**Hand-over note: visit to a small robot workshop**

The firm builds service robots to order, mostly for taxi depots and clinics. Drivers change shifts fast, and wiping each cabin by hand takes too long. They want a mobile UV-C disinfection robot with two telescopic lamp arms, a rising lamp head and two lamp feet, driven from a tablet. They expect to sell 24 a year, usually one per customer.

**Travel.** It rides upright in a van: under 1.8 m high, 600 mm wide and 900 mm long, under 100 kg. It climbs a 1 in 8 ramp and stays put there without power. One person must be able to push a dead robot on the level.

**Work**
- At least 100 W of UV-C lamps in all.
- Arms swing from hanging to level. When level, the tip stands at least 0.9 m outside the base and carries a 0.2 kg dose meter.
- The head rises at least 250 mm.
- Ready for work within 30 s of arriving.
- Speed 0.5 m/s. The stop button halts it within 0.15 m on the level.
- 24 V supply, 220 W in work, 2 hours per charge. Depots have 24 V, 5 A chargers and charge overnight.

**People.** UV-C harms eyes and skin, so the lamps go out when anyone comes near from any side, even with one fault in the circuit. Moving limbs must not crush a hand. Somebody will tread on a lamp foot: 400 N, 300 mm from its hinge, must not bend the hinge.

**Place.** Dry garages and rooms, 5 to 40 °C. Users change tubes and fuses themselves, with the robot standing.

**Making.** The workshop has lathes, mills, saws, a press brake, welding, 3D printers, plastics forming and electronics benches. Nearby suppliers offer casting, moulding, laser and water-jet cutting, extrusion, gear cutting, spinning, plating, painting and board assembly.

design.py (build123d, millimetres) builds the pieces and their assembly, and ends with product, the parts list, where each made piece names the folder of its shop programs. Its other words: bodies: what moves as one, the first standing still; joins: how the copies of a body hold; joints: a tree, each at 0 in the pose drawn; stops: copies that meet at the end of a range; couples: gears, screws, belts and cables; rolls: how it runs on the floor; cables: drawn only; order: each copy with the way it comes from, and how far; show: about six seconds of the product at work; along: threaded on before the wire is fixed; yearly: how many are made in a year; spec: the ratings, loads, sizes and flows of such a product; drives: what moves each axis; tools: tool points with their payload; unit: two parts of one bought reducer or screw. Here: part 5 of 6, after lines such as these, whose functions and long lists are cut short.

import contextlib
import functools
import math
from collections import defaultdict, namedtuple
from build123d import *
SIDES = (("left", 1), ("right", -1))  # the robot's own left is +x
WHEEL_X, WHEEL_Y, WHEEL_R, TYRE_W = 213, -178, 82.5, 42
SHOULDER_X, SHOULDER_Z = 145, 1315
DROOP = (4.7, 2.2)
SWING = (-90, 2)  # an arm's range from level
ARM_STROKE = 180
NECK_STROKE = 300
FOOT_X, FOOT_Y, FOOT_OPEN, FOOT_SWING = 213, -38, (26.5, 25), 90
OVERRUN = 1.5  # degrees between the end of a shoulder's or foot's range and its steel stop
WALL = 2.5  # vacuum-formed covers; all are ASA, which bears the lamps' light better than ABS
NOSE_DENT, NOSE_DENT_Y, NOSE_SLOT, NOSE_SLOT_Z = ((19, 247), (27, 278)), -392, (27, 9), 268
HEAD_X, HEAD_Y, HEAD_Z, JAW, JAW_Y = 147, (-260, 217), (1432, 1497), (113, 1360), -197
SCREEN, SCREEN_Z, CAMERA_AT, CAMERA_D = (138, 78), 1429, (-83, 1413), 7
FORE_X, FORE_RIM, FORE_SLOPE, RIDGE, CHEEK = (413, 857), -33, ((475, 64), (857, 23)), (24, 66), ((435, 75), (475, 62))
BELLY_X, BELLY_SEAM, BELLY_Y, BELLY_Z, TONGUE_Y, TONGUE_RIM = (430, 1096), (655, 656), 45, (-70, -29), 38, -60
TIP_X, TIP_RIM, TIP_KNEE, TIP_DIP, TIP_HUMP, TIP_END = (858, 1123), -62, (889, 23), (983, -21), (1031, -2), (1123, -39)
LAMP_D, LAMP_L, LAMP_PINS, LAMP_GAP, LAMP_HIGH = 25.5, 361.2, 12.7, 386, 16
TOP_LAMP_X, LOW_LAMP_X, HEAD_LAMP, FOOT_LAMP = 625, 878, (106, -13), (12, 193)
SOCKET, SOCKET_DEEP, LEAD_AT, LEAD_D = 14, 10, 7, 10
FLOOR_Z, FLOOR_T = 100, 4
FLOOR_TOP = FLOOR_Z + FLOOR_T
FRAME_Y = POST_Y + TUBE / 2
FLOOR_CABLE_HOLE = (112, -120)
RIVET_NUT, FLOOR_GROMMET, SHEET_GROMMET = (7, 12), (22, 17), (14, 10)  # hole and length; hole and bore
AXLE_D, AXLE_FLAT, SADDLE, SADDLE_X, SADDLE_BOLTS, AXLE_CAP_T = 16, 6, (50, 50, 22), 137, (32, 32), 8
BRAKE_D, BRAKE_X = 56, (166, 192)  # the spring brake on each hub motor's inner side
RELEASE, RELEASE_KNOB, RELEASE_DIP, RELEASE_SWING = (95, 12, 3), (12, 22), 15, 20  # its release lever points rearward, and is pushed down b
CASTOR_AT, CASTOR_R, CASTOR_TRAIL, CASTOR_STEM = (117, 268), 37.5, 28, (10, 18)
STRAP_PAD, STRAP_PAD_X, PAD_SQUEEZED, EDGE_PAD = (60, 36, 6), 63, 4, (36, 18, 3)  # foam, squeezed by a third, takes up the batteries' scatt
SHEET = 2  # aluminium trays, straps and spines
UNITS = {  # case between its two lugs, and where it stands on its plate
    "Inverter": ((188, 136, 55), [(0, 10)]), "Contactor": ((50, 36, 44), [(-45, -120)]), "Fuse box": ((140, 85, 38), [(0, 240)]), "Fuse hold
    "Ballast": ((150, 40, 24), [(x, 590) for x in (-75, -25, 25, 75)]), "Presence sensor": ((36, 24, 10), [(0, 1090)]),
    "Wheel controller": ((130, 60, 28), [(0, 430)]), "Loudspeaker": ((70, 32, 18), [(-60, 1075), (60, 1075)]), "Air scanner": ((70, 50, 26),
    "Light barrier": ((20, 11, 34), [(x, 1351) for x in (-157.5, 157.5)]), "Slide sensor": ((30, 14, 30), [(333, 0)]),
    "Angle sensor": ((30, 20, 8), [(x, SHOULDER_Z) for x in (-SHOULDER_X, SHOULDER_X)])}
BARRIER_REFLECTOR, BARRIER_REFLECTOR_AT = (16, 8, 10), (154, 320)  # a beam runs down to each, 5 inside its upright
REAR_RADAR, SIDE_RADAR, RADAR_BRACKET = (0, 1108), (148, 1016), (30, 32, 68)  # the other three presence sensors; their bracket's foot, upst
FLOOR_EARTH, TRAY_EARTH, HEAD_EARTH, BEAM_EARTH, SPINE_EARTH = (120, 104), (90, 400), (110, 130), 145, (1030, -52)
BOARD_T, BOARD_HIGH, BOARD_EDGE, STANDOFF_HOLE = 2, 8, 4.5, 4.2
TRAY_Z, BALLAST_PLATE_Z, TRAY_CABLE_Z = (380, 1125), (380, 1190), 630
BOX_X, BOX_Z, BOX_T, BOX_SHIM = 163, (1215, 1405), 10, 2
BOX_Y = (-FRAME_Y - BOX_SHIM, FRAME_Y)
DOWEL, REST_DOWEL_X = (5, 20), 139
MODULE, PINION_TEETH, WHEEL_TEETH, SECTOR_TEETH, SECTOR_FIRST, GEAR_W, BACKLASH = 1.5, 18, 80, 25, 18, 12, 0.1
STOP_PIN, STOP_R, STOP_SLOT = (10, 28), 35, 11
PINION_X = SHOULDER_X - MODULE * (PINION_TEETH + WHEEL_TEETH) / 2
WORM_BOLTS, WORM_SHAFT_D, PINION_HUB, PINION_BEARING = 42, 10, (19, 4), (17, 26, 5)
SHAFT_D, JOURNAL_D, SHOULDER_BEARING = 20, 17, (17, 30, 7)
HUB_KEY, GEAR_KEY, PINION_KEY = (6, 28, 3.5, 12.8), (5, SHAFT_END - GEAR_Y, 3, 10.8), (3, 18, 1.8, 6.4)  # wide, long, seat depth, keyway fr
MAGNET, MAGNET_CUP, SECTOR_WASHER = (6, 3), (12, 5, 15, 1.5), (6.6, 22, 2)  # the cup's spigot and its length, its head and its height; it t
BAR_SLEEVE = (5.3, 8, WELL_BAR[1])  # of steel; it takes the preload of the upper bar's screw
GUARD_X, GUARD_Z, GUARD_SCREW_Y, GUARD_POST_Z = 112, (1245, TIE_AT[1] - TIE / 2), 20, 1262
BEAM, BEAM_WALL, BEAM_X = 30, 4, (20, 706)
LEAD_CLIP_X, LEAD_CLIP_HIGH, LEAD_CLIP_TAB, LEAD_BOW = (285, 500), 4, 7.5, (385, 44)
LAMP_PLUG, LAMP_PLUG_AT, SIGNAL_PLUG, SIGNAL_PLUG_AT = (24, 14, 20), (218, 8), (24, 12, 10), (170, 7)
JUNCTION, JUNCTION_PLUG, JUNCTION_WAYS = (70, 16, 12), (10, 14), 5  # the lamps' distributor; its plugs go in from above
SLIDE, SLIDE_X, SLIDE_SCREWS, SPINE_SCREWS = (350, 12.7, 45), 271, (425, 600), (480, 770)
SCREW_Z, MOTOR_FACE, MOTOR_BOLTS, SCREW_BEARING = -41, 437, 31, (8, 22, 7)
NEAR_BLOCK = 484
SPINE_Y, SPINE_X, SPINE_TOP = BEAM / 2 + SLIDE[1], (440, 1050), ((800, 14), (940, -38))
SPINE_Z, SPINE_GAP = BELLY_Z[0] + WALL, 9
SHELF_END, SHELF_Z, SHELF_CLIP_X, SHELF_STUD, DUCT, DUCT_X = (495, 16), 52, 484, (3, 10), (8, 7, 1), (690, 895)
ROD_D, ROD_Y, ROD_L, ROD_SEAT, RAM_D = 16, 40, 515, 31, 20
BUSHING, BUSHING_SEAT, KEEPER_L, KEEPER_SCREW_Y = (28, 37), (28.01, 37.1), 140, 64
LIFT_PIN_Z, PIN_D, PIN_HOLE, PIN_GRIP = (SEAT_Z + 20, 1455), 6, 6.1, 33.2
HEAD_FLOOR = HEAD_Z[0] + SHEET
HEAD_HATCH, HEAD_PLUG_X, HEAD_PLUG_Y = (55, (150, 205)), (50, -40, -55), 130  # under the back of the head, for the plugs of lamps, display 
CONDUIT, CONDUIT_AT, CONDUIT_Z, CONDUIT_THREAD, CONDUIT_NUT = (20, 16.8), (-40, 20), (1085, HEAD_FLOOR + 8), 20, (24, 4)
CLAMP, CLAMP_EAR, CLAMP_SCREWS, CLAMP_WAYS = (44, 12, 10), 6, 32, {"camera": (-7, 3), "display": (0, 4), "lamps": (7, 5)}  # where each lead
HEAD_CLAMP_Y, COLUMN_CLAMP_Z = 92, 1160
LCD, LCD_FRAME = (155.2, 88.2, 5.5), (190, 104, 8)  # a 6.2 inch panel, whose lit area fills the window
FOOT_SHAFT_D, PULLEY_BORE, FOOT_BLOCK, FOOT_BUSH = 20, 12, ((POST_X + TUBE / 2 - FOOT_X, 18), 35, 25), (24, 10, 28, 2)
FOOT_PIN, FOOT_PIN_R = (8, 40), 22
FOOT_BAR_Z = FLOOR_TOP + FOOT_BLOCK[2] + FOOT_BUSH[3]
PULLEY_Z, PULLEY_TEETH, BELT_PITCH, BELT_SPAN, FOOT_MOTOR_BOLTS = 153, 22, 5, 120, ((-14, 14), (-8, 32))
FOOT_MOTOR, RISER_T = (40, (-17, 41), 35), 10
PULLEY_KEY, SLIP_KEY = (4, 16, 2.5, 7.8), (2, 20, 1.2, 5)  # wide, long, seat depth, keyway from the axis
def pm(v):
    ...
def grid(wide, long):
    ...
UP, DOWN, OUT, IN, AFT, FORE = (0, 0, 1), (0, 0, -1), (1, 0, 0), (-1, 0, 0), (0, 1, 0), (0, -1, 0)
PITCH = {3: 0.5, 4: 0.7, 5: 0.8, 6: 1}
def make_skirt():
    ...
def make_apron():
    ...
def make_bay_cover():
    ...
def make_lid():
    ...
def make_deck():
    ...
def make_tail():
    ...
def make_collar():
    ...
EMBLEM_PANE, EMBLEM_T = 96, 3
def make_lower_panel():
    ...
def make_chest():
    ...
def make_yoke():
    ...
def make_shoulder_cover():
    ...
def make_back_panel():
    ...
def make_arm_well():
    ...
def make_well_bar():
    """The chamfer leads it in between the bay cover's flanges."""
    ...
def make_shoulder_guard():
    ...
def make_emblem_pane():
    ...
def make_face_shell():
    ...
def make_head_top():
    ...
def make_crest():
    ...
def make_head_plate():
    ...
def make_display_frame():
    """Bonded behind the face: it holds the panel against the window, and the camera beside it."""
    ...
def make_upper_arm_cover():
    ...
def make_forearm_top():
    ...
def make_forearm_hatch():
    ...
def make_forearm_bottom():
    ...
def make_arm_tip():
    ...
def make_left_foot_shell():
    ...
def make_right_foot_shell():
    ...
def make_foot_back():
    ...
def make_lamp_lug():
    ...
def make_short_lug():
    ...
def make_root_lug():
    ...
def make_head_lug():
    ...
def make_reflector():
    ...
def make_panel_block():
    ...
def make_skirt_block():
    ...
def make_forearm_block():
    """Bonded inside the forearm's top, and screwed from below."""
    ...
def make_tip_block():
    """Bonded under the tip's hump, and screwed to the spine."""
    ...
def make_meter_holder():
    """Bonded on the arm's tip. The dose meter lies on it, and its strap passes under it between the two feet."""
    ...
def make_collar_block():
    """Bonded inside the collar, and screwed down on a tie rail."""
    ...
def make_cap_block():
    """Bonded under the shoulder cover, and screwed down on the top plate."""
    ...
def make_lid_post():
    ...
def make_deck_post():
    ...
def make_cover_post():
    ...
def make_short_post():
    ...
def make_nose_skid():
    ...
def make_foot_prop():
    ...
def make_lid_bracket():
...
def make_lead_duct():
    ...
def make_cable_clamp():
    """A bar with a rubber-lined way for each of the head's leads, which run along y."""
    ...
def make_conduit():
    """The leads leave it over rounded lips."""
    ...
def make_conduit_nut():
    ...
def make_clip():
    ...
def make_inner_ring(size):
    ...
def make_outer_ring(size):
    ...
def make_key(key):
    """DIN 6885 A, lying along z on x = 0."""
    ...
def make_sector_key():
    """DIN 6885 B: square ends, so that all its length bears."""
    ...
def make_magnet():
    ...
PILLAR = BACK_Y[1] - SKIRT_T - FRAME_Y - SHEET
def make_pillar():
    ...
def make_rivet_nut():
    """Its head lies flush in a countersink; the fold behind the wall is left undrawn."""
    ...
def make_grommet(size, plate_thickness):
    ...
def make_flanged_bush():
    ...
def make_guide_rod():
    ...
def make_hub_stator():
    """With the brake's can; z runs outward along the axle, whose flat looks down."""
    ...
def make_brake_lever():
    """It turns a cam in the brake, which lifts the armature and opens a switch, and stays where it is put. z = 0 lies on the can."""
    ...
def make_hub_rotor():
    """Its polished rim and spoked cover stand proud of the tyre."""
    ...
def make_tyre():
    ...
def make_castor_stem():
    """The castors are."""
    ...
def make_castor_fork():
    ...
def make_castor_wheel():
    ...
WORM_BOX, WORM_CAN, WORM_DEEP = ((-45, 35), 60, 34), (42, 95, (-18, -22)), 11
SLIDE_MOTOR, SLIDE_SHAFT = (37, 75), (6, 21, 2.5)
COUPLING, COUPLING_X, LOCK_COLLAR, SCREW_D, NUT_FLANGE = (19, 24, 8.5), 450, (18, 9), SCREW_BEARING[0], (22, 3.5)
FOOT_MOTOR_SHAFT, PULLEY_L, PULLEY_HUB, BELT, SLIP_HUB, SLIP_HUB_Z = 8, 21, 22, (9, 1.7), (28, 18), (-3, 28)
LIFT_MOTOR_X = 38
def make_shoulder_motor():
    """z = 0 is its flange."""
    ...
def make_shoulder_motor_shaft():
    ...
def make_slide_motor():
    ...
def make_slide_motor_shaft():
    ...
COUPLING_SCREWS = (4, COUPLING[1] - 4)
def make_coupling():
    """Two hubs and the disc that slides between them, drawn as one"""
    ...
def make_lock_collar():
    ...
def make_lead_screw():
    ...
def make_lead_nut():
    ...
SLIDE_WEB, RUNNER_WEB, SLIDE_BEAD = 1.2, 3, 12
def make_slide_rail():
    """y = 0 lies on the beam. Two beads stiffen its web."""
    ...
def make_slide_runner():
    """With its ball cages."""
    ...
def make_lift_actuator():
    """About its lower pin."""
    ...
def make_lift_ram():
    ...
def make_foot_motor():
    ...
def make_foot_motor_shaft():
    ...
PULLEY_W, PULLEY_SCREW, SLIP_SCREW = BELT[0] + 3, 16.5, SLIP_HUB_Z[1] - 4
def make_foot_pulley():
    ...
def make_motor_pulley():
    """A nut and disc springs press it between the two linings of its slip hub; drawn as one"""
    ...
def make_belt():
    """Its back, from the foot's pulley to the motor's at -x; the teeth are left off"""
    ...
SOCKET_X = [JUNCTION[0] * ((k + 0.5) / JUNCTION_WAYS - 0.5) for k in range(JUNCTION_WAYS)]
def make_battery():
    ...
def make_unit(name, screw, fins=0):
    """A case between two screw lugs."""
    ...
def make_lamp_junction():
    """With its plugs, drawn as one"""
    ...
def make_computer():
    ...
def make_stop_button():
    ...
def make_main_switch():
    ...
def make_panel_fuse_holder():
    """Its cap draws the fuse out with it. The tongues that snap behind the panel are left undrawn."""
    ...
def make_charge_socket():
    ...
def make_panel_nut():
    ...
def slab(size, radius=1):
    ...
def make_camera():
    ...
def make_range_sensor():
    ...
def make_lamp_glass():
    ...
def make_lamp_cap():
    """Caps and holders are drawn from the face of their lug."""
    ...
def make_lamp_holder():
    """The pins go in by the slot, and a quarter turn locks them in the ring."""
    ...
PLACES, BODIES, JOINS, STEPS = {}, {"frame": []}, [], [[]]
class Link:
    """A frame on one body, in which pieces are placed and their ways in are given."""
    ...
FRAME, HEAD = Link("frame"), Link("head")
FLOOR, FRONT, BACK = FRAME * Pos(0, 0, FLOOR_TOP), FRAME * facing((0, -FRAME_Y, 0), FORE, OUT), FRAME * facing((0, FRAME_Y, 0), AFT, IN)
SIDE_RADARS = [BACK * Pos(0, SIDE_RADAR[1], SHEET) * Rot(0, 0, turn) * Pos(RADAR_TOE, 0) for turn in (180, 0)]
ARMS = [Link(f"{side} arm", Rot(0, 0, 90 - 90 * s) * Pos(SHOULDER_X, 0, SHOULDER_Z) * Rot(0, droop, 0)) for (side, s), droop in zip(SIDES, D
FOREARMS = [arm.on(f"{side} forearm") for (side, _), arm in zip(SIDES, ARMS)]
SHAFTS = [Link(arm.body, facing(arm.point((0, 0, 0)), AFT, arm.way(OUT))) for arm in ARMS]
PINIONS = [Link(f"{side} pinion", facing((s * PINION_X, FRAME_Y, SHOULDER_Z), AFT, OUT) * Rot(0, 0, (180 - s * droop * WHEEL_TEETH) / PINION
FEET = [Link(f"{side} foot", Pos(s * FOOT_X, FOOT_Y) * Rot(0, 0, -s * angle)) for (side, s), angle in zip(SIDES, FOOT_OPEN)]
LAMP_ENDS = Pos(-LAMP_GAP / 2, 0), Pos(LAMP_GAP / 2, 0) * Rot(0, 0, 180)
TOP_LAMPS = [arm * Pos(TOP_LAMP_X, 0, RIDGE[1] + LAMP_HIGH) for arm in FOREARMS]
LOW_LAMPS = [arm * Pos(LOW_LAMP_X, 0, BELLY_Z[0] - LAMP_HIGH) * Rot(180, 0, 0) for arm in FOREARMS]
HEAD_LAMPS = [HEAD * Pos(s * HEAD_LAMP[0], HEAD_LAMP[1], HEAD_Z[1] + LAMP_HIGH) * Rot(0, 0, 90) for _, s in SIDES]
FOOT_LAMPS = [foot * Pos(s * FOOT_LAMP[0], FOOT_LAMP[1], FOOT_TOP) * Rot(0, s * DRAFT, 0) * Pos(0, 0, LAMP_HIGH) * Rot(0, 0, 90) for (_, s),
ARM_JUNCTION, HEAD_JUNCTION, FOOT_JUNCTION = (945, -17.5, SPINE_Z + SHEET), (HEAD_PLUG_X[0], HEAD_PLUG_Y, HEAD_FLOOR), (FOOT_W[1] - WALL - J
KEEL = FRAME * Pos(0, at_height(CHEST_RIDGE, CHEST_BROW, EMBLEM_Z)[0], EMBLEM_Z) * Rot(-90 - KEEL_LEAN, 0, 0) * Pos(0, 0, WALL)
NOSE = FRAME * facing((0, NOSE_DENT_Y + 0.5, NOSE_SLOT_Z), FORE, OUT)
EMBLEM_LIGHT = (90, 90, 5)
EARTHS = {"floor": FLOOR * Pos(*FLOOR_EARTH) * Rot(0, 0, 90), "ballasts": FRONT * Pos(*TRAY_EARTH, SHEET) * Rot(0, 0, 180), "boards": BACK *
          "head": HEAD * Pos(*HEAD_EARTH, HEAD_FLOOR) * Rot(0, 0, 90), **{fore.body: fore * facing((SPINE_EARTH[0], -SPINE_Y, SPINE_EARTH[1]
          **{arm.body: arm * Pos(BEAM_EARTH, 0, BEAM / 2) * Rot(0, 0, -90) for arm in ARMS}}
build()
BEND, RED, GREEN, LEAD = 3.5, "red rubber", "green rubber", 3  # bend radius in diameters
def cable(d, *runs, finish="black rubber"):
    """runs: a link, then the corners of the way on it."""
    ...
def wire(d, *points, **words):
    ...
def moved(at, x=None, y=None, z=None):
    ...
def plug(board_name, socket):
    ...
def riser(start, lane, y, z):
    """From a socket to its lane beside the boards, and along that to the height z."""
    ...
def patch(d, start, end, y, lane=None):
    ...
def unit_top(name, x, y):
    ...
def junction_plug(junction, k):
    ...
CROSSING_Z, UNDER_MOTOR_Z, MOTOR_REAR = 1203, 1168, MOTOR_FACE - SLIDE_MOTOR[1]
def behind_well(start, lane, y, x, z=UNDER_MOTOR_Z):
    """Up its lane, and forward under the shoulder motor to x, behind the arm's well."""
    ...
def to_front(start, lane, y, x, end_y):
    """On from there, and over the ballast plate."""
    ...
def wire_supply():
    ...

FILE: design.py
def wire_earth():
    """From the inverter's earth terminal to the frame and both trays, and from the earth core of each lamp lead to the head's plate and the arms' beams and spines."""
    def from_tag(name, run):
        return [EARTHS[name].point(TAG_END), EARTHS[name].point(Vector(TAG_END) + Vector(AFT) * run)]

    for k, (name, run, z) in enumerate((("floor", 20, 185), ("ballasts", 200, 200), ("boards", 200, 178))):
        (tag, out), terminal = from_tag(name, run), unit_top("Inverter", 35 - 5 * k, 70)
        wire(2.5, tag, *([out] if name == "floor" else []), moved(out, z=z), moved(terminal, z=z), terminal, finish=GREEN)
    x, y, z = HEAD_JUNCTION
    cable(2.5, (HEAD, from_tag("head", 0)[0], (x + JUNCTION[0] / 2, y, z + TAG_END[2])), finish=GREEN)
    x, y, low = ARM_JUNCTION
    terminal = x + JUNCTION[0] / 2, y, low + JUNCTION[2] / 2
    for (_, s), arm, fore in zip(SIDES, ARMS, FOREARMS):
        cable(2.5, (Link(fore.body), *from_tag(fore.body, 18)), (fore, moved(terminal, terminal[0] + 6), terminal), finish=GREEN)
        (u, v), z = LAMP_PLUG_AT, BEAM / 2 + TAG_END[2]
        cable(2.5, (arm, (BEAM_EARTH + TAG_END[1], 0, z), (164, 0, z), (177, s * 13, z), (u, s * 13, z), (u, s * (LAMP_PLUG[1] / 2 - v), z)), finish=GREEN)


def wire_logic():
    talk = functools.partial(plug, "Communication board")
    patch(3, plug("Power board", "computer"), plug("Computer", "supply"), 107, -110)
    patch(4, plug("Power board", "control"), talk("control"), 109, 126)
    patch(3, talk("usb"), plug("Computer", "usb"), 116)
    patch(3, talk("bus"), plug("Motor board", "bus in"), 110)
    patch(3, plug("Motor board", "bus out"), plug("Lift board", "bus in"), 116)
    (long, _, _), ((_, z),) = UNITS["Wheel controller"]
    wire(3, *riser(talk("wheels"), 114, 107, z - 18), (long / 2, 107, z - 18))
    wire(3, *riser(talk("range"), 120, 107, 238), (10, -250, 238), (0, -330, NOSE_SLOT_Z), NOSE.point((0, 0, -18)))
    (_, wide, _), ((_, z),) = UNITS["Air scanner"]
    wire(3, talk("air"), moved(talk("air"), y=108), (25, 108, z - wide / 2 - 30), (25, 108, z - wide / 2))
    for k, (x, z) in enumerate(UNITS["Loudspeaker"][1]):
        socket, low = plug("Computer", f"speaker {k + 1}"), z - UNITS["Loudspeaker"][0][1] / 2
        wire(3, socket, moved(socket, y=112), moved(socket, y=112, z=950), (-x, 100, 980), (-x, 100, low))
    (_, wide, _), ((_, z),) = UNITS["Presence sensor"]
    wire(3, *to_front(talk("presence 2"), 122, 111, 104, -92), (0, -92, 1140), (0, -92, z + wide / 2))
    start, low = talk("presence 3"), REAR_RADAR[1] - wide / 2
    wire(3, start, moved(start, y=118), moved(start, y=118, z=1030), (0, 118, 1052), (0, 93, 1075), (0, 93, low))
    for socket, toe in zip(("presence 1", "presence 4"), SIDE_RADARS):
        start, end = talk(socket), toe.point((RADAR_BRACKET[0] + 6, 0, RADAR_HIGH))
        end, low = moved(end, y=end[1] + 9.5, z=end[2] - UNITS["Presence sensor"][0][0] / 2), 965
        wire(3, start, moved(start, y=end[1]), moved(start, y=end[1], z=low), moved(end, z=low), end)
    wire(3, *to_front(talk("emblem"), 127, 115, 107.5, -112), KEEL.point((0, 0, 35)), KEEL.point((0, 0, EMBLEM_T + EMBLEM_LIGHT[2])))


def wire_drives(k, s):
    def socket(board_name, name, n):
        return plug(board_name, f"{name} {2 * k + n}")

    (long, _, _), ((_, z),) = UNITS["Wheel controller"]
    hole, axle = (s * (FLOOR_CABLE_HOLE[0] - 4), FLOOR_CABLE_HOLE[1] + 1), SADDLE_X - SADDLE[0] / 2
    wire(7, (s * long / 2, 99, z + 18), (s * 118, 99, z + 18), (s * 118, 99, 215), (*hole, 215), (*hole, 68), (s * (axle - 48), WHEEL_Y, WHEEL_R), (s * axle, WHEEL_Y, WHEEL_R))
    hole, can = (s * (FLOOR_CABLE_HOLE[0] + 3), FLOOR_CABLE_HOLE[1] + 5), (s * sum(BRAKE_X) / 2, WHEEL_Y + BRAKE_D / 2 - 0.5, WHEEL_R + 5)
    wire(3, *riser(plug("Power board", f"brake {k + 1}"), s * 110, 111, 224), (*hole, 224), (*hole, can[2]), moved(can, y=hole[1]), can)
    can = (s * (FOOT_X - BELT_SPAN) + 5, FOOT_Y + FOOT_MOTOR[1][1] + 62, FLOOR_TOP + RISER_T + FOOT_MOTOR[2] / 2)
    wire(4, *riser(socket("Lift board", "motor", 2), s * 114, 113, 300), moved(can, y=100, z=200), moved(can, y=100), can)
    _, wide, high = UNITS["Angle sensor"][0]
    hole, eye = (s * (FLOOR_CABLE_HOLE[0] - 0.5), FLOOR_CABLE_HOLE[1] - 6), (s * (FOOT_X - wide / 2), FOOT_Y, FLOOR_Z - FLOOR_T - high / 2)
    wire(3, *riser(socket("Lift board", "sensor", 1), s * 128, 107, 232), (*hole, 232), (*hole, 84), (s * 132, hole[1], 84), moved(eye, s * 140), eye)
    (_, wide, high), (_, (x, z)) = UNITS["Light barrier"]
    front, rear, outside = BOX_Y[0] + high / 2, BOX_Y[1] - high / 2, s * (GUARD_X + 8)  # both rise outside the guard
    for y, way in ((front, [*behind_well(socket("Motor board", "barrier", 1), s * 120, 113, s * 111, 1152), (s * 111, front, 1152)]),
                   (rear, riser(socket("Motor board", "barrier", 2), s * 115, 115, 1196))):
        eye = (s * (x - wide / 2), y, z)
        wire(3, *way, (outside, y, 1196), moved(eye, outside), eye)
    can = BACK.point((WORM_CAN[2][0] - s * PINION_X, SHOULDER_Z + WORM_BOX[0][0] - WORM_CAN[1], WORM_CAN[2][1]))
    wire(4, *riser(socket("Motor board", "motor", 1), s * 114, 118, 1140), moved(can, z=1140), can)
    eye = (s * (SHOULDER_X - UNITS["Angle sensor"][0][1] / 2), BOX_Y[0] - BOX_T - 4, SHOULDER_Z)
    wire(3, *to_front(socket("Motor board", "sensor", 1), s * 117, 107, s * 111, eye[1]), moved(eye, s * 111), eye)
    arm, fore = ARMS[k], FOREARMS[k]

    def to_arm(y):
        """Up to the shoulder, out through the guard's slot, and in under the upper arm's cover."""
        return [(s * 95, y, UNDER_MOTOR_Z), (s * 95, y, 1294)], [(22, s * y, -19), (58, s * y, -4)]

    near, far = (SIGNAL_PLUG_AT[0] + x for x in pm(SIGNAL_PLUG[0] / 2))
    y, (low, high) = s * (BEAM + SIGNAL_PLUG[2]) / 2, pm(SIGNAL_PLUG_AT[1])
    column, root = to_arm(29)
    cable(5, (FRAME, *behind_well(socket("Motor board", "motor", 2), s * 121, 118, column[0][0]), *column), (arm, *root, (125, y, high), (near, y, high)))
    cable(5, (arm, (far, y, high), (215, y + s * 4, high), (255, y, -24), (275, s * 11, -28), (328, s * 11, -42), (346, s * 10, SCREW_Z - 4), (MOTOR_REAR, s * 10, SCREW_Z - 4)))
    column, root = to_arm(35)
    (long, _, _), ((u, _),) = UNITS["Slide sensor"]
    cable(3, (FRAME, *behind_well(socket("Motor board", "sensor", 2), s * 131, 107, s * 100), moved(column[0], s * 100), column[1]), (arm, *root, (125, y, low), (near, y, low)))
    cable(3, (arm, (far, y, low), (205, y, low), (230, y, -19), (255, 0, -19), (300, 0, -36), (u - long / 2, 0, -36)))
    column, root = to_arm(-29)
    start, (u, v), lying, shelf = ballast_end(3 * (1 - k), 1), LAMP_PLUG_AT, BEAM / 2 + LEAD_CLIP_HIGH, SHELF_Z + LEAD_CLIP_HIGH
    near, far = ((u + x, -s * v, BEAM / 2 + LAMP_PLUG[2] / 2) for x in pm(LAMP_PLUG[0] / 2))
    cable(5, (FRAME, start, moved(start, z=CROSSING_Z), moved(column[0], z=CROSSING_Z), column[1]), (arm, *root, (140, -s * 29, 14), moved(near, 172, -s * 22), moved(near, 197), near))
    # From the second clip the lead lies on the beam, and rolls back under the ridge to the clip on the shelf: a loop of 18 radius that travels with half the stroke.
    # It then turns down, and runs outside the left spine to the junction.
    (first, second), end, outside = LEAD_CLIP_X, junction_plug(ARM_JUNCTION, 2), SPINE_Y + 7.5
    cable(5, (arm, far, moved(far, far[0] + 8), (first - 15, 0, lying), (first + 35, 0, lying), (LEAD_BOW[0] - 20, 0, LEAD_BOW[1]), (LEAD_BOW[0] + 30, 0, LEAD_BOW[1]),
              (second - 25, 0, lying), (second + 10, 0, lying)),
          (fore, (second + ARM_STROKE + 35, 0, lying), (second + ARM_STROKE + 35, 0, shelf), (445, 0, shelf), (445, outside, shelf), (520, outside, 0), (870, outside, 0),
           moved(end, y=outside, z=-20), moved(end, z=-20), end))


def ballast_end(k, way, aside=0):
    (long, _, _), places = UNITS["Ballast"]
    return places[k][0] + aside, -FRAME_Y - 15, places[k][1] + way * long / 2


def holder_leads(lamp, past=10.5):
    """Where each holder's lead leaves it, and where it has passed the cover."""
    return [[(lamp * end).point((-LEAD_AT, 0, z)) for z in (-SOCKET / 2, -LAMP_HIGH - past)] for end in LAMP_ENDS]


def wire_lamps(k, s):
    fore, foot, world = FOREARMS[k], FEET[k], Link(FOREARMS[k].body)
    z, beside = RIDGE[1] - 7, -BEAM / 2 - 4
    ways = ([(450, -15, z), (812, -15, z), (812, beside, 0), (880, beside, 0)], [(830, -8, 40), (836, beside, 34), (842, beside, 6), (880, beside, 6)])
    for n, (ends, way) in enumerate(zip(holder_leads(TOP_LAMPS[k], RIDGE[1] - z), ways)):  # along the ridge, and down between beam and right spine beyond the slide's reach
        end = junction_plug(ARM_JUNCTION, n)
        cable(LEAD, (world, *ends), (fore, *way, moved(end, z=6 * n - 14), end))
    floor = SPINE_Z + DUCT[1] / 2
    for n, (ends, x) in enumerate(zip(holder_leads(LOW_LAMPS[k], floor - BELLY_Z[0]), (925, 995)), 3):  # the near one through the duct; both rise beyond the screw's reach
        end = junction_plug(ARM_JUNCTION, n)
        cable(LEAD, (world, *ends), (fore, (x, 0, floor), (x, 0, -28), moved(end, z=-28), end))
    x, y, z = FOOT_JUNCTION
    x, z, world = s * x, z + JUNCTION[2] + JUNCTION_PLUG[1], Link(foot.body)
    for ends, turn, along in zip(holder_leads(FOOT_LAMPS[k]), (25, 360), SOCKET_X[2::2]):
        high = ends[1][2]
        cable(LEAD, (world, *ends), (foot, (x, turn, high), (x, y + along, high), (x, y + along, z)))
    start, hole, lane = ballast_end(1, -1, s * 13), (s * (FLOOR_CABLE_HOLE[0] + 4.5), FLOOR_CABLE_HOLE[1] - 2), (s * 116, -FRAME_Y - 7.5)
    cable(5, (FRAME, start, moved(start, z=410), (*lane, 335), (*lane, 235), (*hole, 180), (*hole, 80), (s * 150, FOOT_Y, 80)),
          (foot, (0, 0, 80), (x, 60, 80), (x, 125, 80), (x, 125, z + 20), (x, y + SOCKET_X[0], z + 20), (x, y + SOCKET_X[0], z)))
    for n, (way, ends) in enumerate(zip((-1, 1), holder_leads(HEAD_LAMPS[k]))):
        end, high = junction_plug(HEAD_JUNCTION, 3 - 2 * k + n), ends[1][2]
        beside = end[1] + way * 30
        cable(LEAD, (HEAD, *ends, (s * HEAD_LAMP[0], beside, high), moved(end, y=beside, z=high), moved(end, z=high), end))


def wire_column():
    for k in range(4):  # round the wells' walls, and side by side between their floors
        socket, end, x = plug("Power board", f"ballast {4 - k}"), ballast_end(k, -1), 4.5 * (k - 1.5)
        slot, y = TRAY_CABLE_Z, 68
        wire(4, socket, moved(socket, y=110), moved(socket, y=110, z=slot), moved(socket, y=y, z=slot), (x, y, slot - 50), (x, -y, 520), moved(end, y=-y, z=465), moved(end, z=465), end)
    can = (LIFT_MOTOR_X, 0, LIFT_PIN_Z[0] + 150)
    wire(4, *riser(plug("Lift board", "motor 3"), -128, 113, 1134), moved(can, y=113, z=1134), moved(can, z=1134), can)
    over = CROSSING_Z + 3

    def to_head(name, inside, before, after):
        """Through the column's clamp, round a loop that is as deep as half the stroke, up the conduit at inside from its middle, and through the head's clamp."""
        (across, d), (u, v) = CLAMP_WAYS[name], (a + b for a, b in zip(CONDUIT_AT, inside))
        x, y, z = CONDUIT_AT[0] + across, CLAMP[2] / 2 - FRAME_Y, HEAD_FLOOR + CLAMP[2] / 2
        low, arch = COLUMN_CLAMP_Z - NECK_STROKE / 2 - 45, CONDUIT_Z[1] + BEND * d + 1
        cable(d, (FRAME, *before, (x, y, over), (x, y, COLUMN_CLAMP_Z - 10)),
              (HEAD, (x, y, low), (u, v, low), (u, v, arch), (x, v + 28, arch), (x, HEAD_CLAMP_Y - 15, z), (x, HEAD_CLAMP_Y + 12, z), *after))

    start, end, x = ballast_end(2, 1), junction_plug(HEAD_JUNCTION, 0), CONDUIT_AT[0] + CLAMP_WAYS["lamps"][0]
    to_head("lamps", (3.5, 0), [start, moved(start, z=800), (x, start[1], 1000), (x, -117, 1130), (x, -117, over)], [moved(end, -14, z=HEAD_FLOOR + CLAMP[2] / 2), moved(end, -14, z=1479), moved(end, z=1479), end])
    (_, display_x, camera_x), (near, far), z = HEAD_PLUG_X, (HEAD_PLUG_Y + y for y in pm(SIGNAL_PLUG[0] / 2)), HEAD_FLOOR + SIGNAL_PLUG[2] / 2
    for name, inside, lane, x in (("display", (-2, 3.5), -21, display_x), ("camera", (-3, -3), -26, camera_x)):
        socket = plug("Computer", name)
        to_head(name, inside, [socket, moved(socket, y=117), moved(socket, y=117, z=1110), (lane, 117, 1150), (lane, 117, over), (lane, -10, over),
                               (CONDUIT_AT[0] + CLAMP_WAYS[name][0], -50, over)], [(x, near - 4, z), (x, near, z)])
    cable(4, (HEAD, (display_x, far, z), (display_x, 168, z), (-72, 168, 1458), (-72, 0, 1458), (-55, -100, 1458), (-55, HEAD_Y[0] + WALL + LCD[2], 1458)))
    lens = (CAMERA_AT[0], HEAD_Y[0] + 30, CAMERA_AT[1])
    cable(3, (HEAD, (camera_x, far, z), (camera_x, 157, z), moved(lens, y=157, z=1448), moved(lens, y=-210, z=1448), moved(lens, y=-210), lens))


def wire_up():
    wire_supply()
    wire_earth()
    wire_logic()
    wire_column()
    for k, (_, s) in enumerate(SIDES):
        wire_drives(k, s)
        wire_lamps(k, s)


wire_up()


def placed(name, piece):
    return [place * piece for place in PLACES[name]]


def screws(name):
    return placed(name, make_screw(name))


if __name__ == "__main__":
    assembly = Compound(children=[
        *placed("Floor plate", make_floor_plate()),  # Floor plate
        *placed("Side rail", make_side_rail()),  # Side rail
        *placed("Cross rail", make_cross_rail()),  # Cross rail
        *placed("Upright", make_upright()),  # Upright
        *placed("Tie rail", make_tie_rail()),  # Tie rail
        *placed("Lift cheek", make_lift_cheek()),  # Lift cheek
        *placed("Fuse plate", make_fuse_plate()),  # Fuse plate
        *placed("Axle saddle", make_axle_saddle()),  # Axle saddle
        *placed("Rivet nut", make_rivet_nut()),  # Rivet nut
        *placed("Floor grommet", make_grommet(FLOOR_GROMMET, FLOOR_T)),  # Floor grommet
        *placed("Hub motor stator", make_hub_stator()),  # Hub motor stator
        *placed("Brake lever", make_brake_lever()),  # Brake lever

        *placed("Hub motor rotor", make_hub_rotor()),  # Hub motor rotor
        *placed("Tyre", make_tyre()),  # Tyre
        *placed("Axle cap", make_axle_cap()),  # Axle cap
        *placed("Castor wheel", make_castor_wheel()),  # Castor wheel
        *placed("Castor stem", make_castor_stem()),  # Castor stem
        *placed("Castor fork", make_castor_fork()),  # Castor fork
        *placed("Castor nut", make_castor_nut()),  # Castor nut
        *placed("Nose skid", make_nose_skid()),  # Nose skid
        *placed("Foot block", make_foot_block()),  # Foot block
        *placed("Foot bush", make_flanged_bush()),  # Foot bush
        *placed("Foot stop pin", make_dowel(*FOOT_PIN)),  # Foot stop pin
        *placed("Foot shaft", make_foot_shaft()),  # Foot shaft
        *placed("Foot spine", make_foot_spine()),  # Foot spine
        *placed("Foot prop", make_foot_prop()),  # Foot prop
        *placed("Sensor arm", make_sensor_arm()),  # Sensor arm
        *placed("Motor riser", make_motor_riser()),  # Motor riser
        *placed("Foot motor", make_foot_motor()),  # Foot motor
        *placed("Foot motor shaft", make_foot_motor_shaft()),  # Foot motor shaft
        *placed("Pulley key", make_key(PULLEY_KEY)),  # Pulley key
        *placed("Foot pulley", make_foot_pulley()),  # Foot pulley
        *placed("Motor pulley", make_motor_pulley()),  # Motor pulley
        *placed("Foot belt", make_belt()),  # Foot belt
        *placed("Inverter", make_unit("Inverter", 4, fins=11)),  # Inverter
        *placed("Contactor", make_unit("Contactor", 4)),  # Contactor
        *placed("Fuse box", make_unit("Fuse box", 4)),  # Fuse box
        *placed("Earth tag", make_earth_tag()),  # Earth tag
        *placed("Fuse holder", make_unit("Fuse holder", 4)),  # Fuse holder
        *placed("Edge pad", slab(EDGE_PAD)),  # Edge pad
        *placed("Battery", make_battery()),  # Battery
        *placed("Battery strap", make_battery_strap()),  # Battery strap
        *placed("Strap pad", slab(STRAP_PAD)),  # Strap pad
        *placed("Skirt", make_skirt()),  # Skirt
        *placed("Skirt block", make_skirt_block()),  # Skirt block
        *placed("Apron", make_apron()),  # Apron
        *placed("Main switch", make_main_switch()),  # Main switch
        *placed("Panel nut", make_panel_nut()),  # Panel nut
        *placed("Charge socket", make_charge_socket()),  # Charge socket
        *placed("Lid", make_lid()),  # Lid
        *placed("Lid post", make_lid_post()),  # Lid post
        *placed("Lid bracket", make_lid_bracket()),  # Lid bracket
        *placed("Range sensor", make_range_sensor()),  # Range sensor
        *placed("Deck", make_deck()),  # Deck
        *placed("Bay cover", make_bay_cover()),  # Bay cover
        *placed("Barrier reflector", slab(BARRIER_REFLECTOR)),  # Barrier reflector
        *placed("Collar", make_collar()),  # Collar
        *placed("Collar block", make_collar_block()),  # Collar block
        *placed("Tail", make_tail()),  # Tail
        *placed("Deck post", make_deck_post()),  # Deck post
        *placed("Lift actuator", make_lift_actuator()),  # Lift actuator
        *placed("Lift ram", make_lift_ram()),  # Lift ram
        *placed("Lift pin", make_lift_pin()),  # Lift pin
        *placed("Lift pin clip", make_clip()),  # Lift pin clip
        *placed("Ballast plate", make_ballast_plate()),  # Ballast plate
        *placed("Clinch nut", make_clinch_nut()),  # Clinch nut
        *placed("Cable clamp", make_cable_clamp()),  # Cable clamp
        *placed("Ballast", make_unit("Ballast", 4)),  # Ballast
        *placed("Presence sensor", make_unit("Presence sensor", 4)),  # Presence sensor
        *placed("Board tray", make_board_tray()),  # Board tray
        *placed("Standoff", ring(3, STANDOFF_HOLE, BOARD_HIGH, 0)),  # Standoff
        *placed("Small standoff", ring(2.5, STANDOFF_HOLE, BOARD_HIGH, 0)),  # Small standoff
        *placed("Board rest", make_board_rest()),  # Board rest
        *placed("Sheet grommet", make_grommet(SHEET_GROMMET, SHEET)),  # Sheet grommet
        *placed("Power board", make_power_board()),  # Power board
        *placed("Lift board", make_lift_board()),  # Lift board
        *placed("Motor board", make_motor_board()),  # Motor board
        *placed("Communication board", make_communication_board()),  # Communication board
        *placed("Computer", make_computer()),  # Computer
        *placed("Wheel controller", make_unit("Wheel controller", 4, fins=5)),  # Wheel controller
        *placed("Loudspeaker", make_unit("Loudspeaker", 4, fins=3)),  # Loudspeaker
        *placed("Air scanner", make_unit("Air scanner", 4, fins=4)),  # Air scanner
        *placed("Sensor bracket", make_sensor_bracket()),  # Sensor bracket
        *placed("Pillar", make_pillar()),  # Pillar
        *placed("Shoulder plate", make_shoulder_plate()),  # Shoulder plate
        *placed("Front shoulder plate", make_front_shoulder_plate()),  # Front shoulder plate
        *placed("Dowel", make_dowel(*DOWEL)),  # Dowel
        *placed("Light barrier", make_unit("Light barrier", 3)),  # Light barrier
        *placed("Box shim", make_box_shim()),  # Box shim
        *placed("Shoulder bearing outer ring", make_outer_ring(SHOULDER_BEARING)),  # Shoulder bearing outer ring
        *placed("Shoulder bearing inner ring", make_inner_ring(SHOULDER_BEARING)),  # Shoulder bearing inner ring
        *placed("Shoulder motor", make_shoulder_motor()),  # Shoulder motor
        *placed("Shoulder motor shaft", make_shoulder_motor_shaft()),  # Shoulder motor shaft
        *placed("Neck block", make_neck_block()),  # Neck block
        *placed("Ball bushing", ring(ROD_D + 0.04, *BUSHING)),  # Ball bushing
        *placed("Bushing keeper", make_bushing_keeper()),  # Bushing keeper
        *placed("Shoulder tie", make_shoulder_tie()),  # Shoulder tie
        *placed("Shoulder shaft", make_shoulder_shaft()),  # Shoulder shaft
        *placed("Hub key", make_key(HUB_KEY)),  # Hub key
        *placed("Arm hub", make_arm_hub()),  # Arm hub
        *placed("Magnet cup", make_magnet_cup()),  # Magnet cup
        *placed("Magnet", make_magnet()),  # Magnet
        *placed("Angle sensor", make_unit("Angle sensor", 3)),  # Angle sensor
        *placed("Pinion", make_pinion()),  # Pinion
        *placed("Pinion bracket", make_pinion_bracket()),  # Pinion bracket
        *placed("Pinion bearing outer ring", make_outer_ring(PINION_BEARING)),  # Pinion bearing outer ring
        *placed("Pinion bearing inner ring", make_inner_ring(PINION_BEARING)),  # Pinion bearing inner ring
        *placed("Sector spacer", make_sector_spacer()),  # Sector spacer
        *placed("Sector key", make_sector_key()),  # Sector key
        *placed("Sector", make_sector()),  # Sector
        *placed("Shoulder stop pin", make_dowel(*STOP_PIN)),  # Shoulder stop pin
        *placed("Sector washer", ring(*SECTOR_WASHER, 0)),  # Sector washer
        *placed("Top plate", make_top_plate()),  # Top plate
        *placed("Guide rod", make_guide_rod()),  # Guide rod
        *placed("Head plate", make_head_plate()),  # Head plate
        *placed("Head block", make_head_block()),  # Head block
        *placed("Conduit", make_conduit()),  # Conduit
        *placed("Conduit nut", make_conduit_nut()),  # Conduit nut
        *placed("Lamp junction", make_lamp_junction()),  # Lamp junction
        *placed("Signal plug", slab(SIGNAL_PLUG)),  # Signal plug
        *placed("Face", make_face_shell()),  # Face
        *placed("Display frame", make_display_frame()),  # Display frame
        *placed("Display", slab(LCD)),  # Display
        *placed("Camera", make_camera()),  # Camera
        *placed("Cover post", make_cover_post()),  # Cover post
        *placed("Head top", make_head_top()),  # Head top
        *placed("Crest", make_crest()),  # Crest
        *placed("Head lug", make_head_lug()),  # Head lug
        *placed("Lamp holder", make_lamp_holder()),  # Lamp holder
        *placed("Lamp lug", make_lamp_lug()),  # Lamp lug
        *placed("Reflector", make_reflector()),  # Reflector
        *placed("Lower panel", make_lower_panel()),  # Lower panel
        *placed("Panel block", make_panel_block()),  # Panel block
        *placed("Chest", make_chest()),  # Chest
        *placed("Emblem pane", make_emblem_pane()),  # Emblem pane
        *placed("Emblem light", slab(EMBLEM_LIGHT, 3)),  # Emblem light
        *placed("Yoke", make_yoke()),  # Yoke
        *placed("Back panel", make_back_panel()),  # Back panel
        *placed("Arm well", make_arm_well()),  # Arm well
        *placed("Well bar", make_well_bar()),  # Well bar
        *placed("Bar sleeve", ring(*BAR_SLEEVE)),  # Bar sleeve
        *placed("Shoulder guard", make_shoulder_guard()),  # Shoulder guard
        *placed("Stop button", make_stop_button()),  # Stop button
        *placed("Panel fuse holder", make_panel_fuse_holder()),  # Panel fuse holder
        *placed("Shoulder cover", make_shoulder_cover()),  # Shoulder cover
        *placed("Cap block", make_cap_block()),  # Cap block
        *placed("Short post", make_short_post()),  # Short post
        *placed("Beam", make_beam()),  # Beam
        *placed("Lead clip", make_lead_clip()),  # Lead clip
        *placed("Lamp plug", slab(LAMP_PLUG, 2)),  # Lamp plug
        *placed("Slide sensor", make_unit("Slide sensor", 3)),  # Slide sensor
        *placed("Slide rail", make_slide_rail()),  # Slide rail
        *placed("Slide runner", make_slide_runner()),  # Slide runner
        *placed("Motor block", make_motor_block()),  # Motor block
        *placed("Slide motor", make_slide_motor()),  # Slide motor
        *placed("Slide motor shaft", make_slide_motor_shaft()),  # Slide motor shaft
        *placed("Coupling", make_coupling()),  # Coupling
        *placed("Bearing block", make_bearing_block()),  # Bearing block
        *placed("Screw bearing outer ring", make_outer_ring(SCREW_BEARING)),  # Screw bearing outer ring
        *placed("Screw bearing inner ring", make_inner_ring(SCREW_BEARING)),  # Screw bearing inner ring
        *placed("Lead screw", make_lead_screw()),  # Lead screw
        *placed("Lead nut", make_lead_nut()),  # Lead nut
        *placed("Nut block", make_nut_block()),  # Nut block
        *placed("Lock collar", make_lock_collar()),  # Lock collar
        *placed("Left spine", make_left_spine()),  # Left spine
        *placed("Right spine", make_right_spine()),  # Right spine
        *placed("Shelf stud", make_shelf_stud()),  # Shelf stud
        *placed("Lock nut", make_lock_nut()),  # Lock nut
        *placed("Forearm top", make_forearm_top()),  # Forearm top
        *placed("Forearm block", make_forearm_block()),  # Forearm block
        *placed("Root lug", make_root_lug()),  # Root lug
        *placed("Arm tip", make_arm_tip()),  # Arm tip
        *placed("Tip block", make_tip_block()),  # Tip block
        *placed("Meter holder", make_meter_holder()),  # Meter holder
        *placed("Forearm bottom", make_forearm_bottom()),  # Forearm bottom
        *placed("Forearm hatch", make_forearm_hatch()),  # Forearm hatch
        *placed("Lead duct", make_lead_duct()),  # Lead duct
        *placed("Short lug", make_short_lug()),  # Short lug
        *placed("Upper arm cover", make_upper_arm_cover()),  # Upper arm cover
        *placed("Left foot shell", make_left_foot_shell()),  # Left foot shell
        *placed("Foot back", make_foot_back()),  # Foot back
        *placed("Right foot shell", make_right_foot_shell()),  # Right foot shell
        *placed("UV lamp", make_lamp_glass()),  # UV lamp
        *placed("UV lamp cap", make_lamp_cap()),  # UV lamp cap
        *screws("Button screw M4x6"),  # Button screw M4x6
        *screws("Button screw M4x10"),  # Button screw M4x10
        *screws("Button screw M5x10"),  # Button screw M5x10
        *screws("Button screw M5x12"),  # Button screw M5x12
        *screws("Button screw M5x20"),  # Button screw M5x20
        *screws("Button screw M5x35"),  # Button screw M5x35
        *screws("Button screw M6x12"),  # Button screw M6x12
        *screws("Button screw M6x16"),  # Button screw M6x16
        *screws("Cap screw M3x10"),  # Cap screw M3x10
        *screws("Cap screw M3x12"),  # Cap screw M3x12
        *screws("Cap screw M4x12"),  # Cap screw M4x12
        *screws("Cap screw M4x20"),  # Cap screw M4x20
        *screws("Cap screw M4x40"),  # Cap screw M4x40
        *screws("Cap screw M6x20"),  # Cap screw M6x20
        *screws("Cap screw M6x30"),  # Cap screw M6x30
        *screws("Pan screw M2.5x6"),  # Pan screw M2.5x6
        *screws("Pan screw M3x6"),  # Pan screw M3x6
        *screws("Set screw M4x5"),  # Set screw M4x5
        *screws("Set screw M4x6"),  # Set screw M4x6
        *screws("Set screw M6x6"),  # Set screw M6x6
        *screws("Set screw M6x8"),  # Set screw M6x8
        *screws("Tapping screw 2.9x9.5"),  # Tapping screw 2.9x9.5
        *screws("Tapping screw 2.9x13"),  # Tapping screw 2.9x13
        *screws("Tapping screw 4.2x16"),  # Tapping screw 4.2x16
        *screws("Tapping screw 4.2x25"),  # Tapping screw 4.2x25
        *screws("Tapping screw 4.2x38"),  # Tapping screw 4.2x38
    ])


# ================================================================ product
WHITE, PURPLE, STEEL, BLACK = "#f2f0ec plastic", "#4b2a78 paint", "steel", "black plastic"
ALUMINIUM, ALUMINIUM_SHEET, MILD_STEEL, SHAFT_STEEL = "aluminium 6061-T6", "aluminium 5052-H32", "mild steel S235", "steel C45"
MADE = (
    ("ASA", WHITE, "Skirt, Apron, Lid, Deck, Tail, Collar, Lower panel, Chest, Yoke, Shoulder cover, Back panel, Face, Head top, Crest, Upper arm cover, Forearm top, Forearm bottom, Forearm hatch, "
                   "Arm tip, Left foot shell, Right foot shell, Foot back, Lamp lug, Short lug, Root lug, Head lug, Bay cover, Meter holder"),
    ("ABS", WHITE, "Panel block, Skirt block, Forearm block, Tip block, Collar block, Cap block, Lid post, Cover post, Short post"),
    ("PETG", WHITE, "Display frame"),
    ("acrylic", "#e020c8 plastic", "Emblem pane"),
    (MILD_STEEL, PURPLE, "Floor plate, Side rail, Cross rail, Upright, Tie rail, Lift cheek, Axle saddle, Foot block, Fuse plate"),
    (MILD_STEEL, "zinc steel", "Axle cap, Sensor arm"),
    (SHAFT_STEEL, "blackened steel", "Sector spacer, Pinion, Lift pin, Foot shaft"),
    ("alloy steel 42CrMo4", "blackened steel", "Shoulder shaft, Sector"),
    (ALUMINIUM, PURPLE, "Shoulder plate, Front shoulder plate, Arm hub, Beam"),
    (ALUMINIUM_SHEET, PURPLE, "Top plate"),
    (ALUMINIUM, "aluminium", "Shoulder tie, Motor block, Bearing block, Nut block, Neck block, Head block, Foot spine, Pinion bracket, Magnet cup, Deck post, Lid bracket, Motor riser, Nose skid, Foot prop"),
    (ALUMINIUM_SHEET, "aluminium", "Battery strap, Ballast plate, Board tray, Head plate, Left spine, Right spine, Reflector, Sensor bracket, Bushing keeper"),
    ("FR4", "green plastic", "Power board, Motor board, Lift board, Communication board"),
    ("ASA", WHITE, "Arm well, Shoulder guard"),
    ("ABS", WHITE, "Well bar"))


def thread(d, start, end, male=False, pitch=None):
    return {"male": male, "d": d, "pitch": pitch or PITCH[d], "from": list(start), "to": list(end)}


def radial_thread(d, z, bore, outside):
    return thread(d, (0, -outside / 2, z), (0, -bore / 2, z))


def bought(name, grams, finish=STEEL, material="steel", threads=(), **words):
    return {"bought": name, "grams": grams, "finish": finish, "material": material, **({"threads": list(threads)} if threads else {}), **words}


HUB_MOTOR = "brushless hub motor 6.5 inch 24 V 250 W, 8 N m, with Hall sensors, solid tyre and spring-applied brake 6 N m 24 V 6 W with latching release lever and lever switch"
CASTOR = "swivel castor 75, 100 high, stem M10"
SHOULDER_MOTOR = "worm gear motor 24 V 40 W, 12 rpm 9 N m, self-locking, with slip clutch 15 N m and Hall encoder"
SLIDE_GEARMOTOR = "gear motor 37 mm 24 V 24 W, 540 rpm 0.25 N m, with Hall encoder"
FOOT_GEARMOTOR = "worm gear motor 24 V 8 W, 4 rpm 4 N m, self-locking, with Hall encoder"
ACTUATOR = "linear actuator 24 V 24 W, 200 N 20 mm/s, stroke 300, with end switches and Hall sensor"
BALL_SLIDE, LEAD_SCREW, UV_LAMP = "ball slide 45 x 350, painted", "lead screw Tr8x2 with bronze flange nut", "UV-C tube T8 14 W, G13, in FEP sleeve"
DEVICE_THREAD = [thread(22, (0, 0, 0), (0, 0, -11), True, 1.5)]
BOUGHT = {
    "Hub motor stator": bought(HUB_MOTOR, 1700), "Hub motor rotor": bought(HUB_MOTOR, 1000, "chrome", "aluminium", inside=BLACK), "Tyre": bought(HUB_MOTOR, 450, "black rubber", "rubber"),
    "Brake lever": bought(HUB_MOTOR, 55, "blackened steel"),
    "Castor stem": bought(CASTOR, 150, "zinc steel", threads=[thread(10, (0, 0, FLOOR_Z), (0, 0, FLOOR_Z + CASTOR_STEM[1]), True, 1.5)]),
    "Castor fork": bought(CASTOR, 130, "zinc steel"), "Castor wheel": bought(CASTOR, 110, "dark grey plastic", "PA6"),
    "Shoulder motor": bought(SHOULDER_MOTOR, 950, "aluminium", "aluminium", [thread(5, (*at, 0), (*at, -WORM_DEEP)) for at in grid(WORM_BOLTS, WORM_BOLTS)]),
    "Shoulder motor shaft": bought(SHOULDER_MOTOR, 37),
    "Slide motor": bought(SLIDE_GEARMOTOR, 230, threads=[thread(3, (0, y, 0), (0, y, -5)) for y in pm(MOTOR_BOLTS / 2)]), "Slide motor shaft": bought(SLIDE_GEARMOTOR, 6.5),
    "Foot motor": bought(FOOT_GEARMOTOR, 360, "aluminium", "aluminium", [thread(4, (*at, 0), (*at, 9)) for at in FOOT_MOTOR_HOLE_AT]),
    "Foot motor shaft": bought(FOOT_GEARMOTOR, 25),
    "Lift actuator": bought(ACTUATOR, 1050, "aluminium", "aluminium"), "Lift ram": bought(ACTUATOR, 280, "chrome"),
    "Slide rail": bought(BALL_SLIDE, 190, PURPLE),
    "Slide runner": bought(BALL_SLIDE, 170, PURPLE, threads=[thread(4, (x, SLIDE[1], 0), (x, SLIDE[1] - RUNNER_WEB, 0)) for x in SPINE_SCREWS]),
    "Lead screw": bought(LEAD_SCREW, 80), "Lead nut": bought(LEAD_SCREW, 14, "bronze", "bronze"),
    "Coupling": bought("Oldham coupling 19 x 24, bores 6 and 8", 16, "aluminium", "aluminium", [radial_thread(4, z, d, COUPLING[0]) for z, d in zip(COUPLING_SCREWS, (SLIDE_SHAFT[0], SCREW_D))]),
    "Lock collar": bought("shaft collar 8 with shoulder", 12, threads=[radial_thread(4, 5, SCREW_D, LOCK_COLLAR[0])]),
    "Guide rod": bought("hardened linear shaft 16 h6 x 515, one end tapped M6", 807, "chrome", threads=[thread(6, (0, 0, ROD_L), (0, 0, ROD_L - 14))]),
    "Ball bushing": bought("linear ball bushing LM16UU", 69), "Foot bush": bought("flanged bush 20 x 24 x 12", 13, "bronze", "sintered bronze"),
    "Foot pulley": bought("timing pulley GT 5M, 22 teeth, bore 12 with keyway", 32, "aluminium", "aluminium", [radial_thread(4, PULLEY_SCREW, PULLEY_BORE, PULLEY_HUB)]),
    "Motor pulley": bought("timing pulley GT 5M, 22 teeth, on a friction slip hub set to 5.5 N m, bore 8 with keyway", 100, threads=[radial_thread(4, SLIP_SCREW, FOOT_MOTOR_SHAFT, SLIP_HUB[1])]),
    "Foot belt": bought("timing belt 350-5MGT-9", 12, "black rubber", "rubber"), "Pulley key": bought("parallel key DIN 6885 A 4x4x16", 2),
    "Hub key": bought("parallel key DIN 6885 A 6x6x28", 7.5), "Sector key": bought("parallel key DIN 6885 B 5x5x15, ground 0.5 short", 3), "Sector washer": bought("extra wide washer ISO 7094 M6", 5.5),
    "Box shim": bought("slotted shim 22 x 22, picked to fit from 1 to 3 thick", 6, material="stainless steel"), "Magnet": bought("disc magnet 6 x 3, NdFeB, magnetised across its diameter", 0.6, "chrome"),
    "Pillar": bought("hexagon spacer M5 x 35, male and female", 13, "brass", "brass", [thread(5, (0, 0, 0), (0, 0, -8), True), thread(5, (0, 0, PILLAR), (0, 0, PILLAR - 10))]),
    "Rivet nut": bought("blind rivet nut M5, small countersunk head", 1.7, "zinc steel", threads=[thread(5, (0, 0, 0), (0, 0, RIVET_NUT[1]))]),
    "Floor grommet": bought("cable grommet 22 x 17 for 4 mm", 2, "black rubber", "rubber"), "Sheet grommet": bought("cable grommet 14 x 10 for 2 mm", 1, "black rubber", "rubber"),
    "Strap pad": bought("self-adhesive foam strip 6 thick", 1.7, "black rubber", "foam"), "Edge pad": bought("self-adhesive foam strip 3 thick", 0.3, "black rubber", "foam"),
    "Lead clip": bought("cable P-clip 5", 1, BLACK, "PA6"), "Lead duct": bought("self-adhesive mini duct 8 x 7, cut to length", 7, "white plastic", "PVC"),
    "Board rest": bought("snap-in resting PCB support, nylon, 6 high", 0.3, WHITE, "PA6"), "Bar sleeve": bought("spacer sleeve for M5, 8 x 5.3 x 25", 5.5, "zinc steel"),
    "Cable clamp": bought("strain relief clamp for three cables of 3 to 5, rubber-lined", 5, BLACK, "PA6"),
    "Conduit": bought("rigid aluminium conduit 20, cut to length, one end threaded M20 x 1.5", 90, "black paint", "aluminium",
                      [thread(CONDUIT[0], (0, 0, CONDUIT_Z[1]), (0, 0, CONDUIT_Z[1] - CONDUIT_THREAD), True, 1.5)]),
    "Conduit nut": bought("conduit locknut M20 x 1.5", 6, "zinc steel", threads=[thread(CONDUIT[0], (0, 0, 0), (0, 0, CONDUIT_NUT[1]), pitch=1.5)]),
    "Lamp plug": bought("keyed touch-proof plug and socket, 4 poles, 600 V 5 A", 9, BLACK, "PA6"), "Signal plug": bought("keyed plug and socket, 6 poles, 50 V 3 A", 4, BLACK, "PA6"),
    "Earth tag": bought("ring terminal M4 with toothed washer", 1.5, "zinc steel", "copper"),
    "Battery": bought("sealed lead-acid battery 12 V 15 Ah, 151 x 98 x 95", 4300, BLACK, "ABS"), "Inverter": bought("sine inverter 24 V to 220 V, 300 W, isolated, with earthed neutral, 30 mA residual-current breaker and low-battery cut-off", 1300, "aluminium", "aluminium"),
    "Contactor": bought("contactor 24 V coil, 80 A", 160, BLACK, "PA6"), "Fuse holder": bought("covered fuse holder with M5 studs and bolt-down fuse 32 V 30 A", 35, BLACK, "PA6"),
    "Fuse box": bought("covered fuse box 32 V 100 A with two separate buses, 8 blade fuses and negative bus", 300, BLACK, "PA6"),
    "Panel fuse holder": bought("touch-proof snap-in panel fuse holder for 5 x 20 fuses, 250 V 6.3 A", 8, BLACK, "PA6"),
    "Main switch": bought("rotary battery switch 24 V 100 A, M22", 50, "red plastic", "PA6", DEVICE_THREAD),
    "Charge socket": bought("charging socket 24 V 5 A, M22", 25, BLACK, "PA6", DEVICE_THREAD),
    "Stop button": bought("emergency stop button 24 V 3 A, M22", 45, "red plastic", "PA6", DEVICE_THREAD),
    "Panel nut": bought("panel nut M22 x 1.5", 2, BLACK, "PA6", [thread(22, (0, 0, 0), (0, 0, 5), pitch=1.5)]),
    "Ballast": bought("instant-start electronic ballast 220 V, 2 x 14 W", 130, "white paint"), "Wheel controller": bought("dual brushless controller 24 V 2 x 15 A", 220, "aluminium", "aluminium"),
    "Computer": bought("single-board computer 5 V 10 W with Wi-Fi", 70, "green plastic", "FR4"), "Loudspeaker": bought("active loudspeaker 5 V 2 W", 40, BLACK, "ABS"),
    "Air scanner": bought("particle and gas sensor module 5 V 0.5 W", 60, "aluminium", "aluminium"),
    "Presence sensor": bought("FMCW radar presence sensor 60 GHz 5 V 0.4 W, 120 degrees, 6 m, for moving platforms: range and angle zones and own speed set over RS-485", 10, BLACK, "ABS"),
    "Light barrier": bought("polarised retro-reflective laser light barrier 5 V 0.15 W, class 1, 2 m", 12, BLACK, "ABS"),
    "Barrier reflector": bought("self-adhesive micro-prism reflector block 16 x 10", 1.5, BLACK, "acrylic"), "Slide sensor": bought("reflective sensor 5 V 0.1 W, 25 range", 14, "grey plastic", "ABS"),
    "Angle sensor": bought("magnetic angle sensor 5 V 0.1 W", 10, BLACK, "PA6"),
    "Range sensor": bought("time-of-flight range sensor 5 V 0.3 W", 8, BLACK, "ABS"), "Camera": bought("pencil camera 5 V 1 W, USB", 6, BLACK, "ABS"),
    "Display": bought("display 6.2 inch 5 V 3 W", 150, "#141c26 plastic", "glass"), "Emblem light": bought("LED panel 5 V 1 W", 30, "white plastic", "acrylic"),
    "UV lamp": bought(UV_LAMP, 45, "clear", "glass"), "UV lamp cap": bought(UV_LAMP, 4, "aluminium", "aluminium"),
    "Lamp holder": bought("twist-lock lamp holder G13 with spring contacts, 600 V 2 A", 7, WHITE, "PC"), "Lamp junction": bought("touch-proof distributor with five keyed plugs, 4 poles, 600 V 5 A", 22, "grey plastic", "PA6"),
    **{f"{kind} bearing {part} ring": {"bought": f"BEARING {size}"} for kind, size in (("Shoulder", 6903), ("Pinion", 6803), ("Screw", 608)) for part in ("outer", "inner")},
    **{name: {"bought": f"ISO2338 {d}x{long}"} for name, (d, long) in (("Dowel", DOWEL), ("Shoulder stop pin", STOP_PIN), ("Foot stop pin", FOOT_PIN))},
    "Castor nut": {"bought": "ISO7040 M10"}, "Clinch nut": {"bought": "CLINCH M4"}, "Shelf stud": {"bought": "STUD M{}x{}".format(*SHELF_STUD)}, "Lock nut": {"bought": "ISO10511 M3"},
    "Lift pin clip": {"bought": "DIN6799 5"}, "Standoff": {"bought": "STANDOFF M3x8"}, "Small standoff": {"bought": "STANDOFF M2.5x8"},
    **{name: {"bought": f"{SCREW_KINDS[name.split()[0]]} {name.split()[2]}"} for name in PLACES if name.split()[0] in SCREW_KINDS and " screw " in name}}


def joint(name, kind, on_body, link, axis, at=(0, 0, 0), **words):
    return {"name": name, "type": kind, "on": on_body, "moves": link.body, "at": link.point(at), "axis": link.way(axis), **words}


def side_joints(k, side, s):
    castor, fore = (s * CASTOR_AT[0], CASTOR_AT[1], CASTOR_R), FOREARMS[k]
    return [joint(f"{side} wheel", "hinge", "frame", Link(f"{side} wheel"), OUT, (s * WHEEL_X, WHEEL_Y, WHEEL_R)),
            joint(f"{side} brake lever", "hinge", "frame", Link(f"{side} brake lever"), IN, (s * BRAKE_X[0], WHEEL_Y, WHEEL_R), range=[0, RELEASE_SWING],
                  holds_by=[f"Brake lever-{k + 1}", f"Hub motor stator-{k + 1}"]),
            joint(f"{side} castor", "hinge", "frame", Link(f"{side} castor"), UP, castor),
            joint(f"{side} castor wheel", "hinge", f"{side} castor", Link(f"{side} castor wheel", Pos(0, CASTOR_TRAIL)), OUT, castor),
            joint(f"{side} shoulder", "hinge", "frame", ARMS[k], FORE, range=[round(v + DROOP[k], 1) for v in SWING], after={f"{side} slide": -ARM_STROKE}),  # only a drawn-in arm fits into the column
            joint(f"{side} pinion", "hinge", "frame", PINIONS[k], (0, 0, -s)),
            joint(f"{side} slide", "slide", ARMS[k].body, fore, OUT, (FORE_X[0], 0, 0), range=[-ARM_STROKE, 0]),
            joint(f"{side} screw", "hinge", ARMS[k].body, fore.on(f"{side} screw"), IN, (NEAR_BLOCK, 0, SCREW_Z)),
            joint(f"{side} foot", "hinge", "frame", FEET[k], (0, 0, -s), (0, 0, FOOT_BAR_Z), range=[-FOOT_OPEN[k], FOOT_SWING - FOOT_OPEN[k]]),
            joint(f"{side} foot pulley", "hinge", "frame", Link(f"{side} foot pulley"), (0, 0, -s), (s * (FOOT_X - BELT_SPAN), FOOT_Y, PULLEY_Z))]


def side_stops(n, side):
    def past(ends, zero):
        return [round(end + more + zero, 1) for end, more in zip(ends, pm(OVERRUN))]

    return [*({"joint": f"{side} slide", "at": at, "between": [f"Nut block-{n}", f"Bearing block-{2 * n - near}"]} for at, near in ((-ARM_STROKE, 1), (0, 0))),
            *({"joint": f"{side} shoulder", "at": at, "between": [f"Shoulder stop pin-{n}", "Shoulder plate-1"]} for at in past(SWING, DROOP[n - 1])),
            *({"joint": f"{side} foot", "at": at, "between": [f"Foot spine-{n}", f"Foot stop pin-{n}"]} for at in past((0, FOOT_SWING), -FOOT_OPEN[n - 1]))]


def each_side(entries):
    return [entry for k, (side, _) in enumerate(SIDES) for entry in entries(k + 1, side)]


def both_sides(name, value):
    return {f"{side} {name}": value(k) for k, (side, _) in enumerate(SIDES)}


product = {
    "name": "Disinfection robot",
    "yearly": 24,
    "pieces": {**{name: {"folder": name.lower().replace(" ", "_"), "material": material, "finish": finish} for material, finish, names in MADE for name in names.split(", ")}, **BOUGHT},
    "bodies": BODIES,
    # Covers, lugs, posts and blocks are solvent-cemented to each other: lugs on their pegs, posts and blocks while screwed to a spare frame that is their jig.
    # Set screws, and the machine screws in moving links, go in with thread-locker.
    "joins": JOINS,
    "joints": [joint("neck", "slide", "frame", HEAD, UP, (0, 0, HEAD_Z[0]), range=[0, NECK_STROKE]), *(one for k, (side, s) in enumerate(SIDES) for one in side_joints(k, side, s))],
    "stops": [*({"joint": "neck", "at": at, "between": ["Lift ram-1", "Lift actuator-1"]} for at in (0, NECK_STROKE)), *each_side(side_stops)],

    "couples": each_side(lambda n, side: [
        {"follows": f"{side} pinion", "drive": f"{side} shoulder", "ratio": -WHEEL_TEETH / PINION_TEETH, "between": [f"Pinion-{n}", f"Sector-{n}"]},
        {"follows": f"{side} screw", "drive": f"{side} slide", "ratio": 360 / 2, "between": [f"Lead screw-{n}", f"Lead nut-{n}"], "unit": True},
        {"follows": f"{side} foot pulley", "drive": f"{side} foot", "between": [f"Motor pulley-{n}", f"Foot pulley-{n}"], "belt": f"Foot belt-{n}"}]),
    # Worms and lead screws lock themselves, and are listed as braked. The wheels' brakes close when their coils lose power: 145 N, which stops it from 0.5 m/s in 0.08 m
    # and holds it on 1:6. Brakes (1.6 m/s2) and the wheel controller's ramp (1.5 m/s2) both stay under the 2.8 m/s2 at which the castors would lift.
    # With both release levers down, a dead robot rolls to its charger for about 20 N, a fifth of the push that would tip it.
    "drives": [{"joint": "neck", "by": ["Lift actuator-1", "Lift ram-1"], "rated": 200, "peak": 300, "speed": 20, "brake": True}, *each_side(lambda n, side: [
        {"joint": f"{side} wheel", "by": [f"Hub motor stator-{n}", f"Hub motor rotor-{n}"], "rated": 8, "peak": 12, "speed": 350, "brake": True},
        {"joint": f"{side} shoulder", "by": [f"Shoulder motor-{n}", f"Shoulder motor shaft-{n}"], "rated": 38, "peak": 60, "speed": 16, "brake": True},
        {"joint": f"{side} slide", "by": [f"Slide motor-{n}", f"Slide motor shaft-{n}"], "rated": 200, "peak": 400, "speed": 18, "brake": True},
        {"joint": f"{side} foot", "by": [f"Foot motor-{n}", f"Foot motor shaft-{n}"], "rated": 3.8, "peak": 5, "speed": 24, "brake": True}])],
    "rolls": {"along": list(FORE), "wheels": each_side(lambda n, side: [[f"{side} wheel", f"Tyre-{n}"], [f"{side} castor wheel", f"Castor wheel-{n}"]])},
    "tools": each_side(lambda n, side: [{"on": f"Arm tip-{n}", "at": FOREARMS[n - 1].point((TIP_END[0], 0, TIP_END[1])), "payload_kg": 0.2}]),
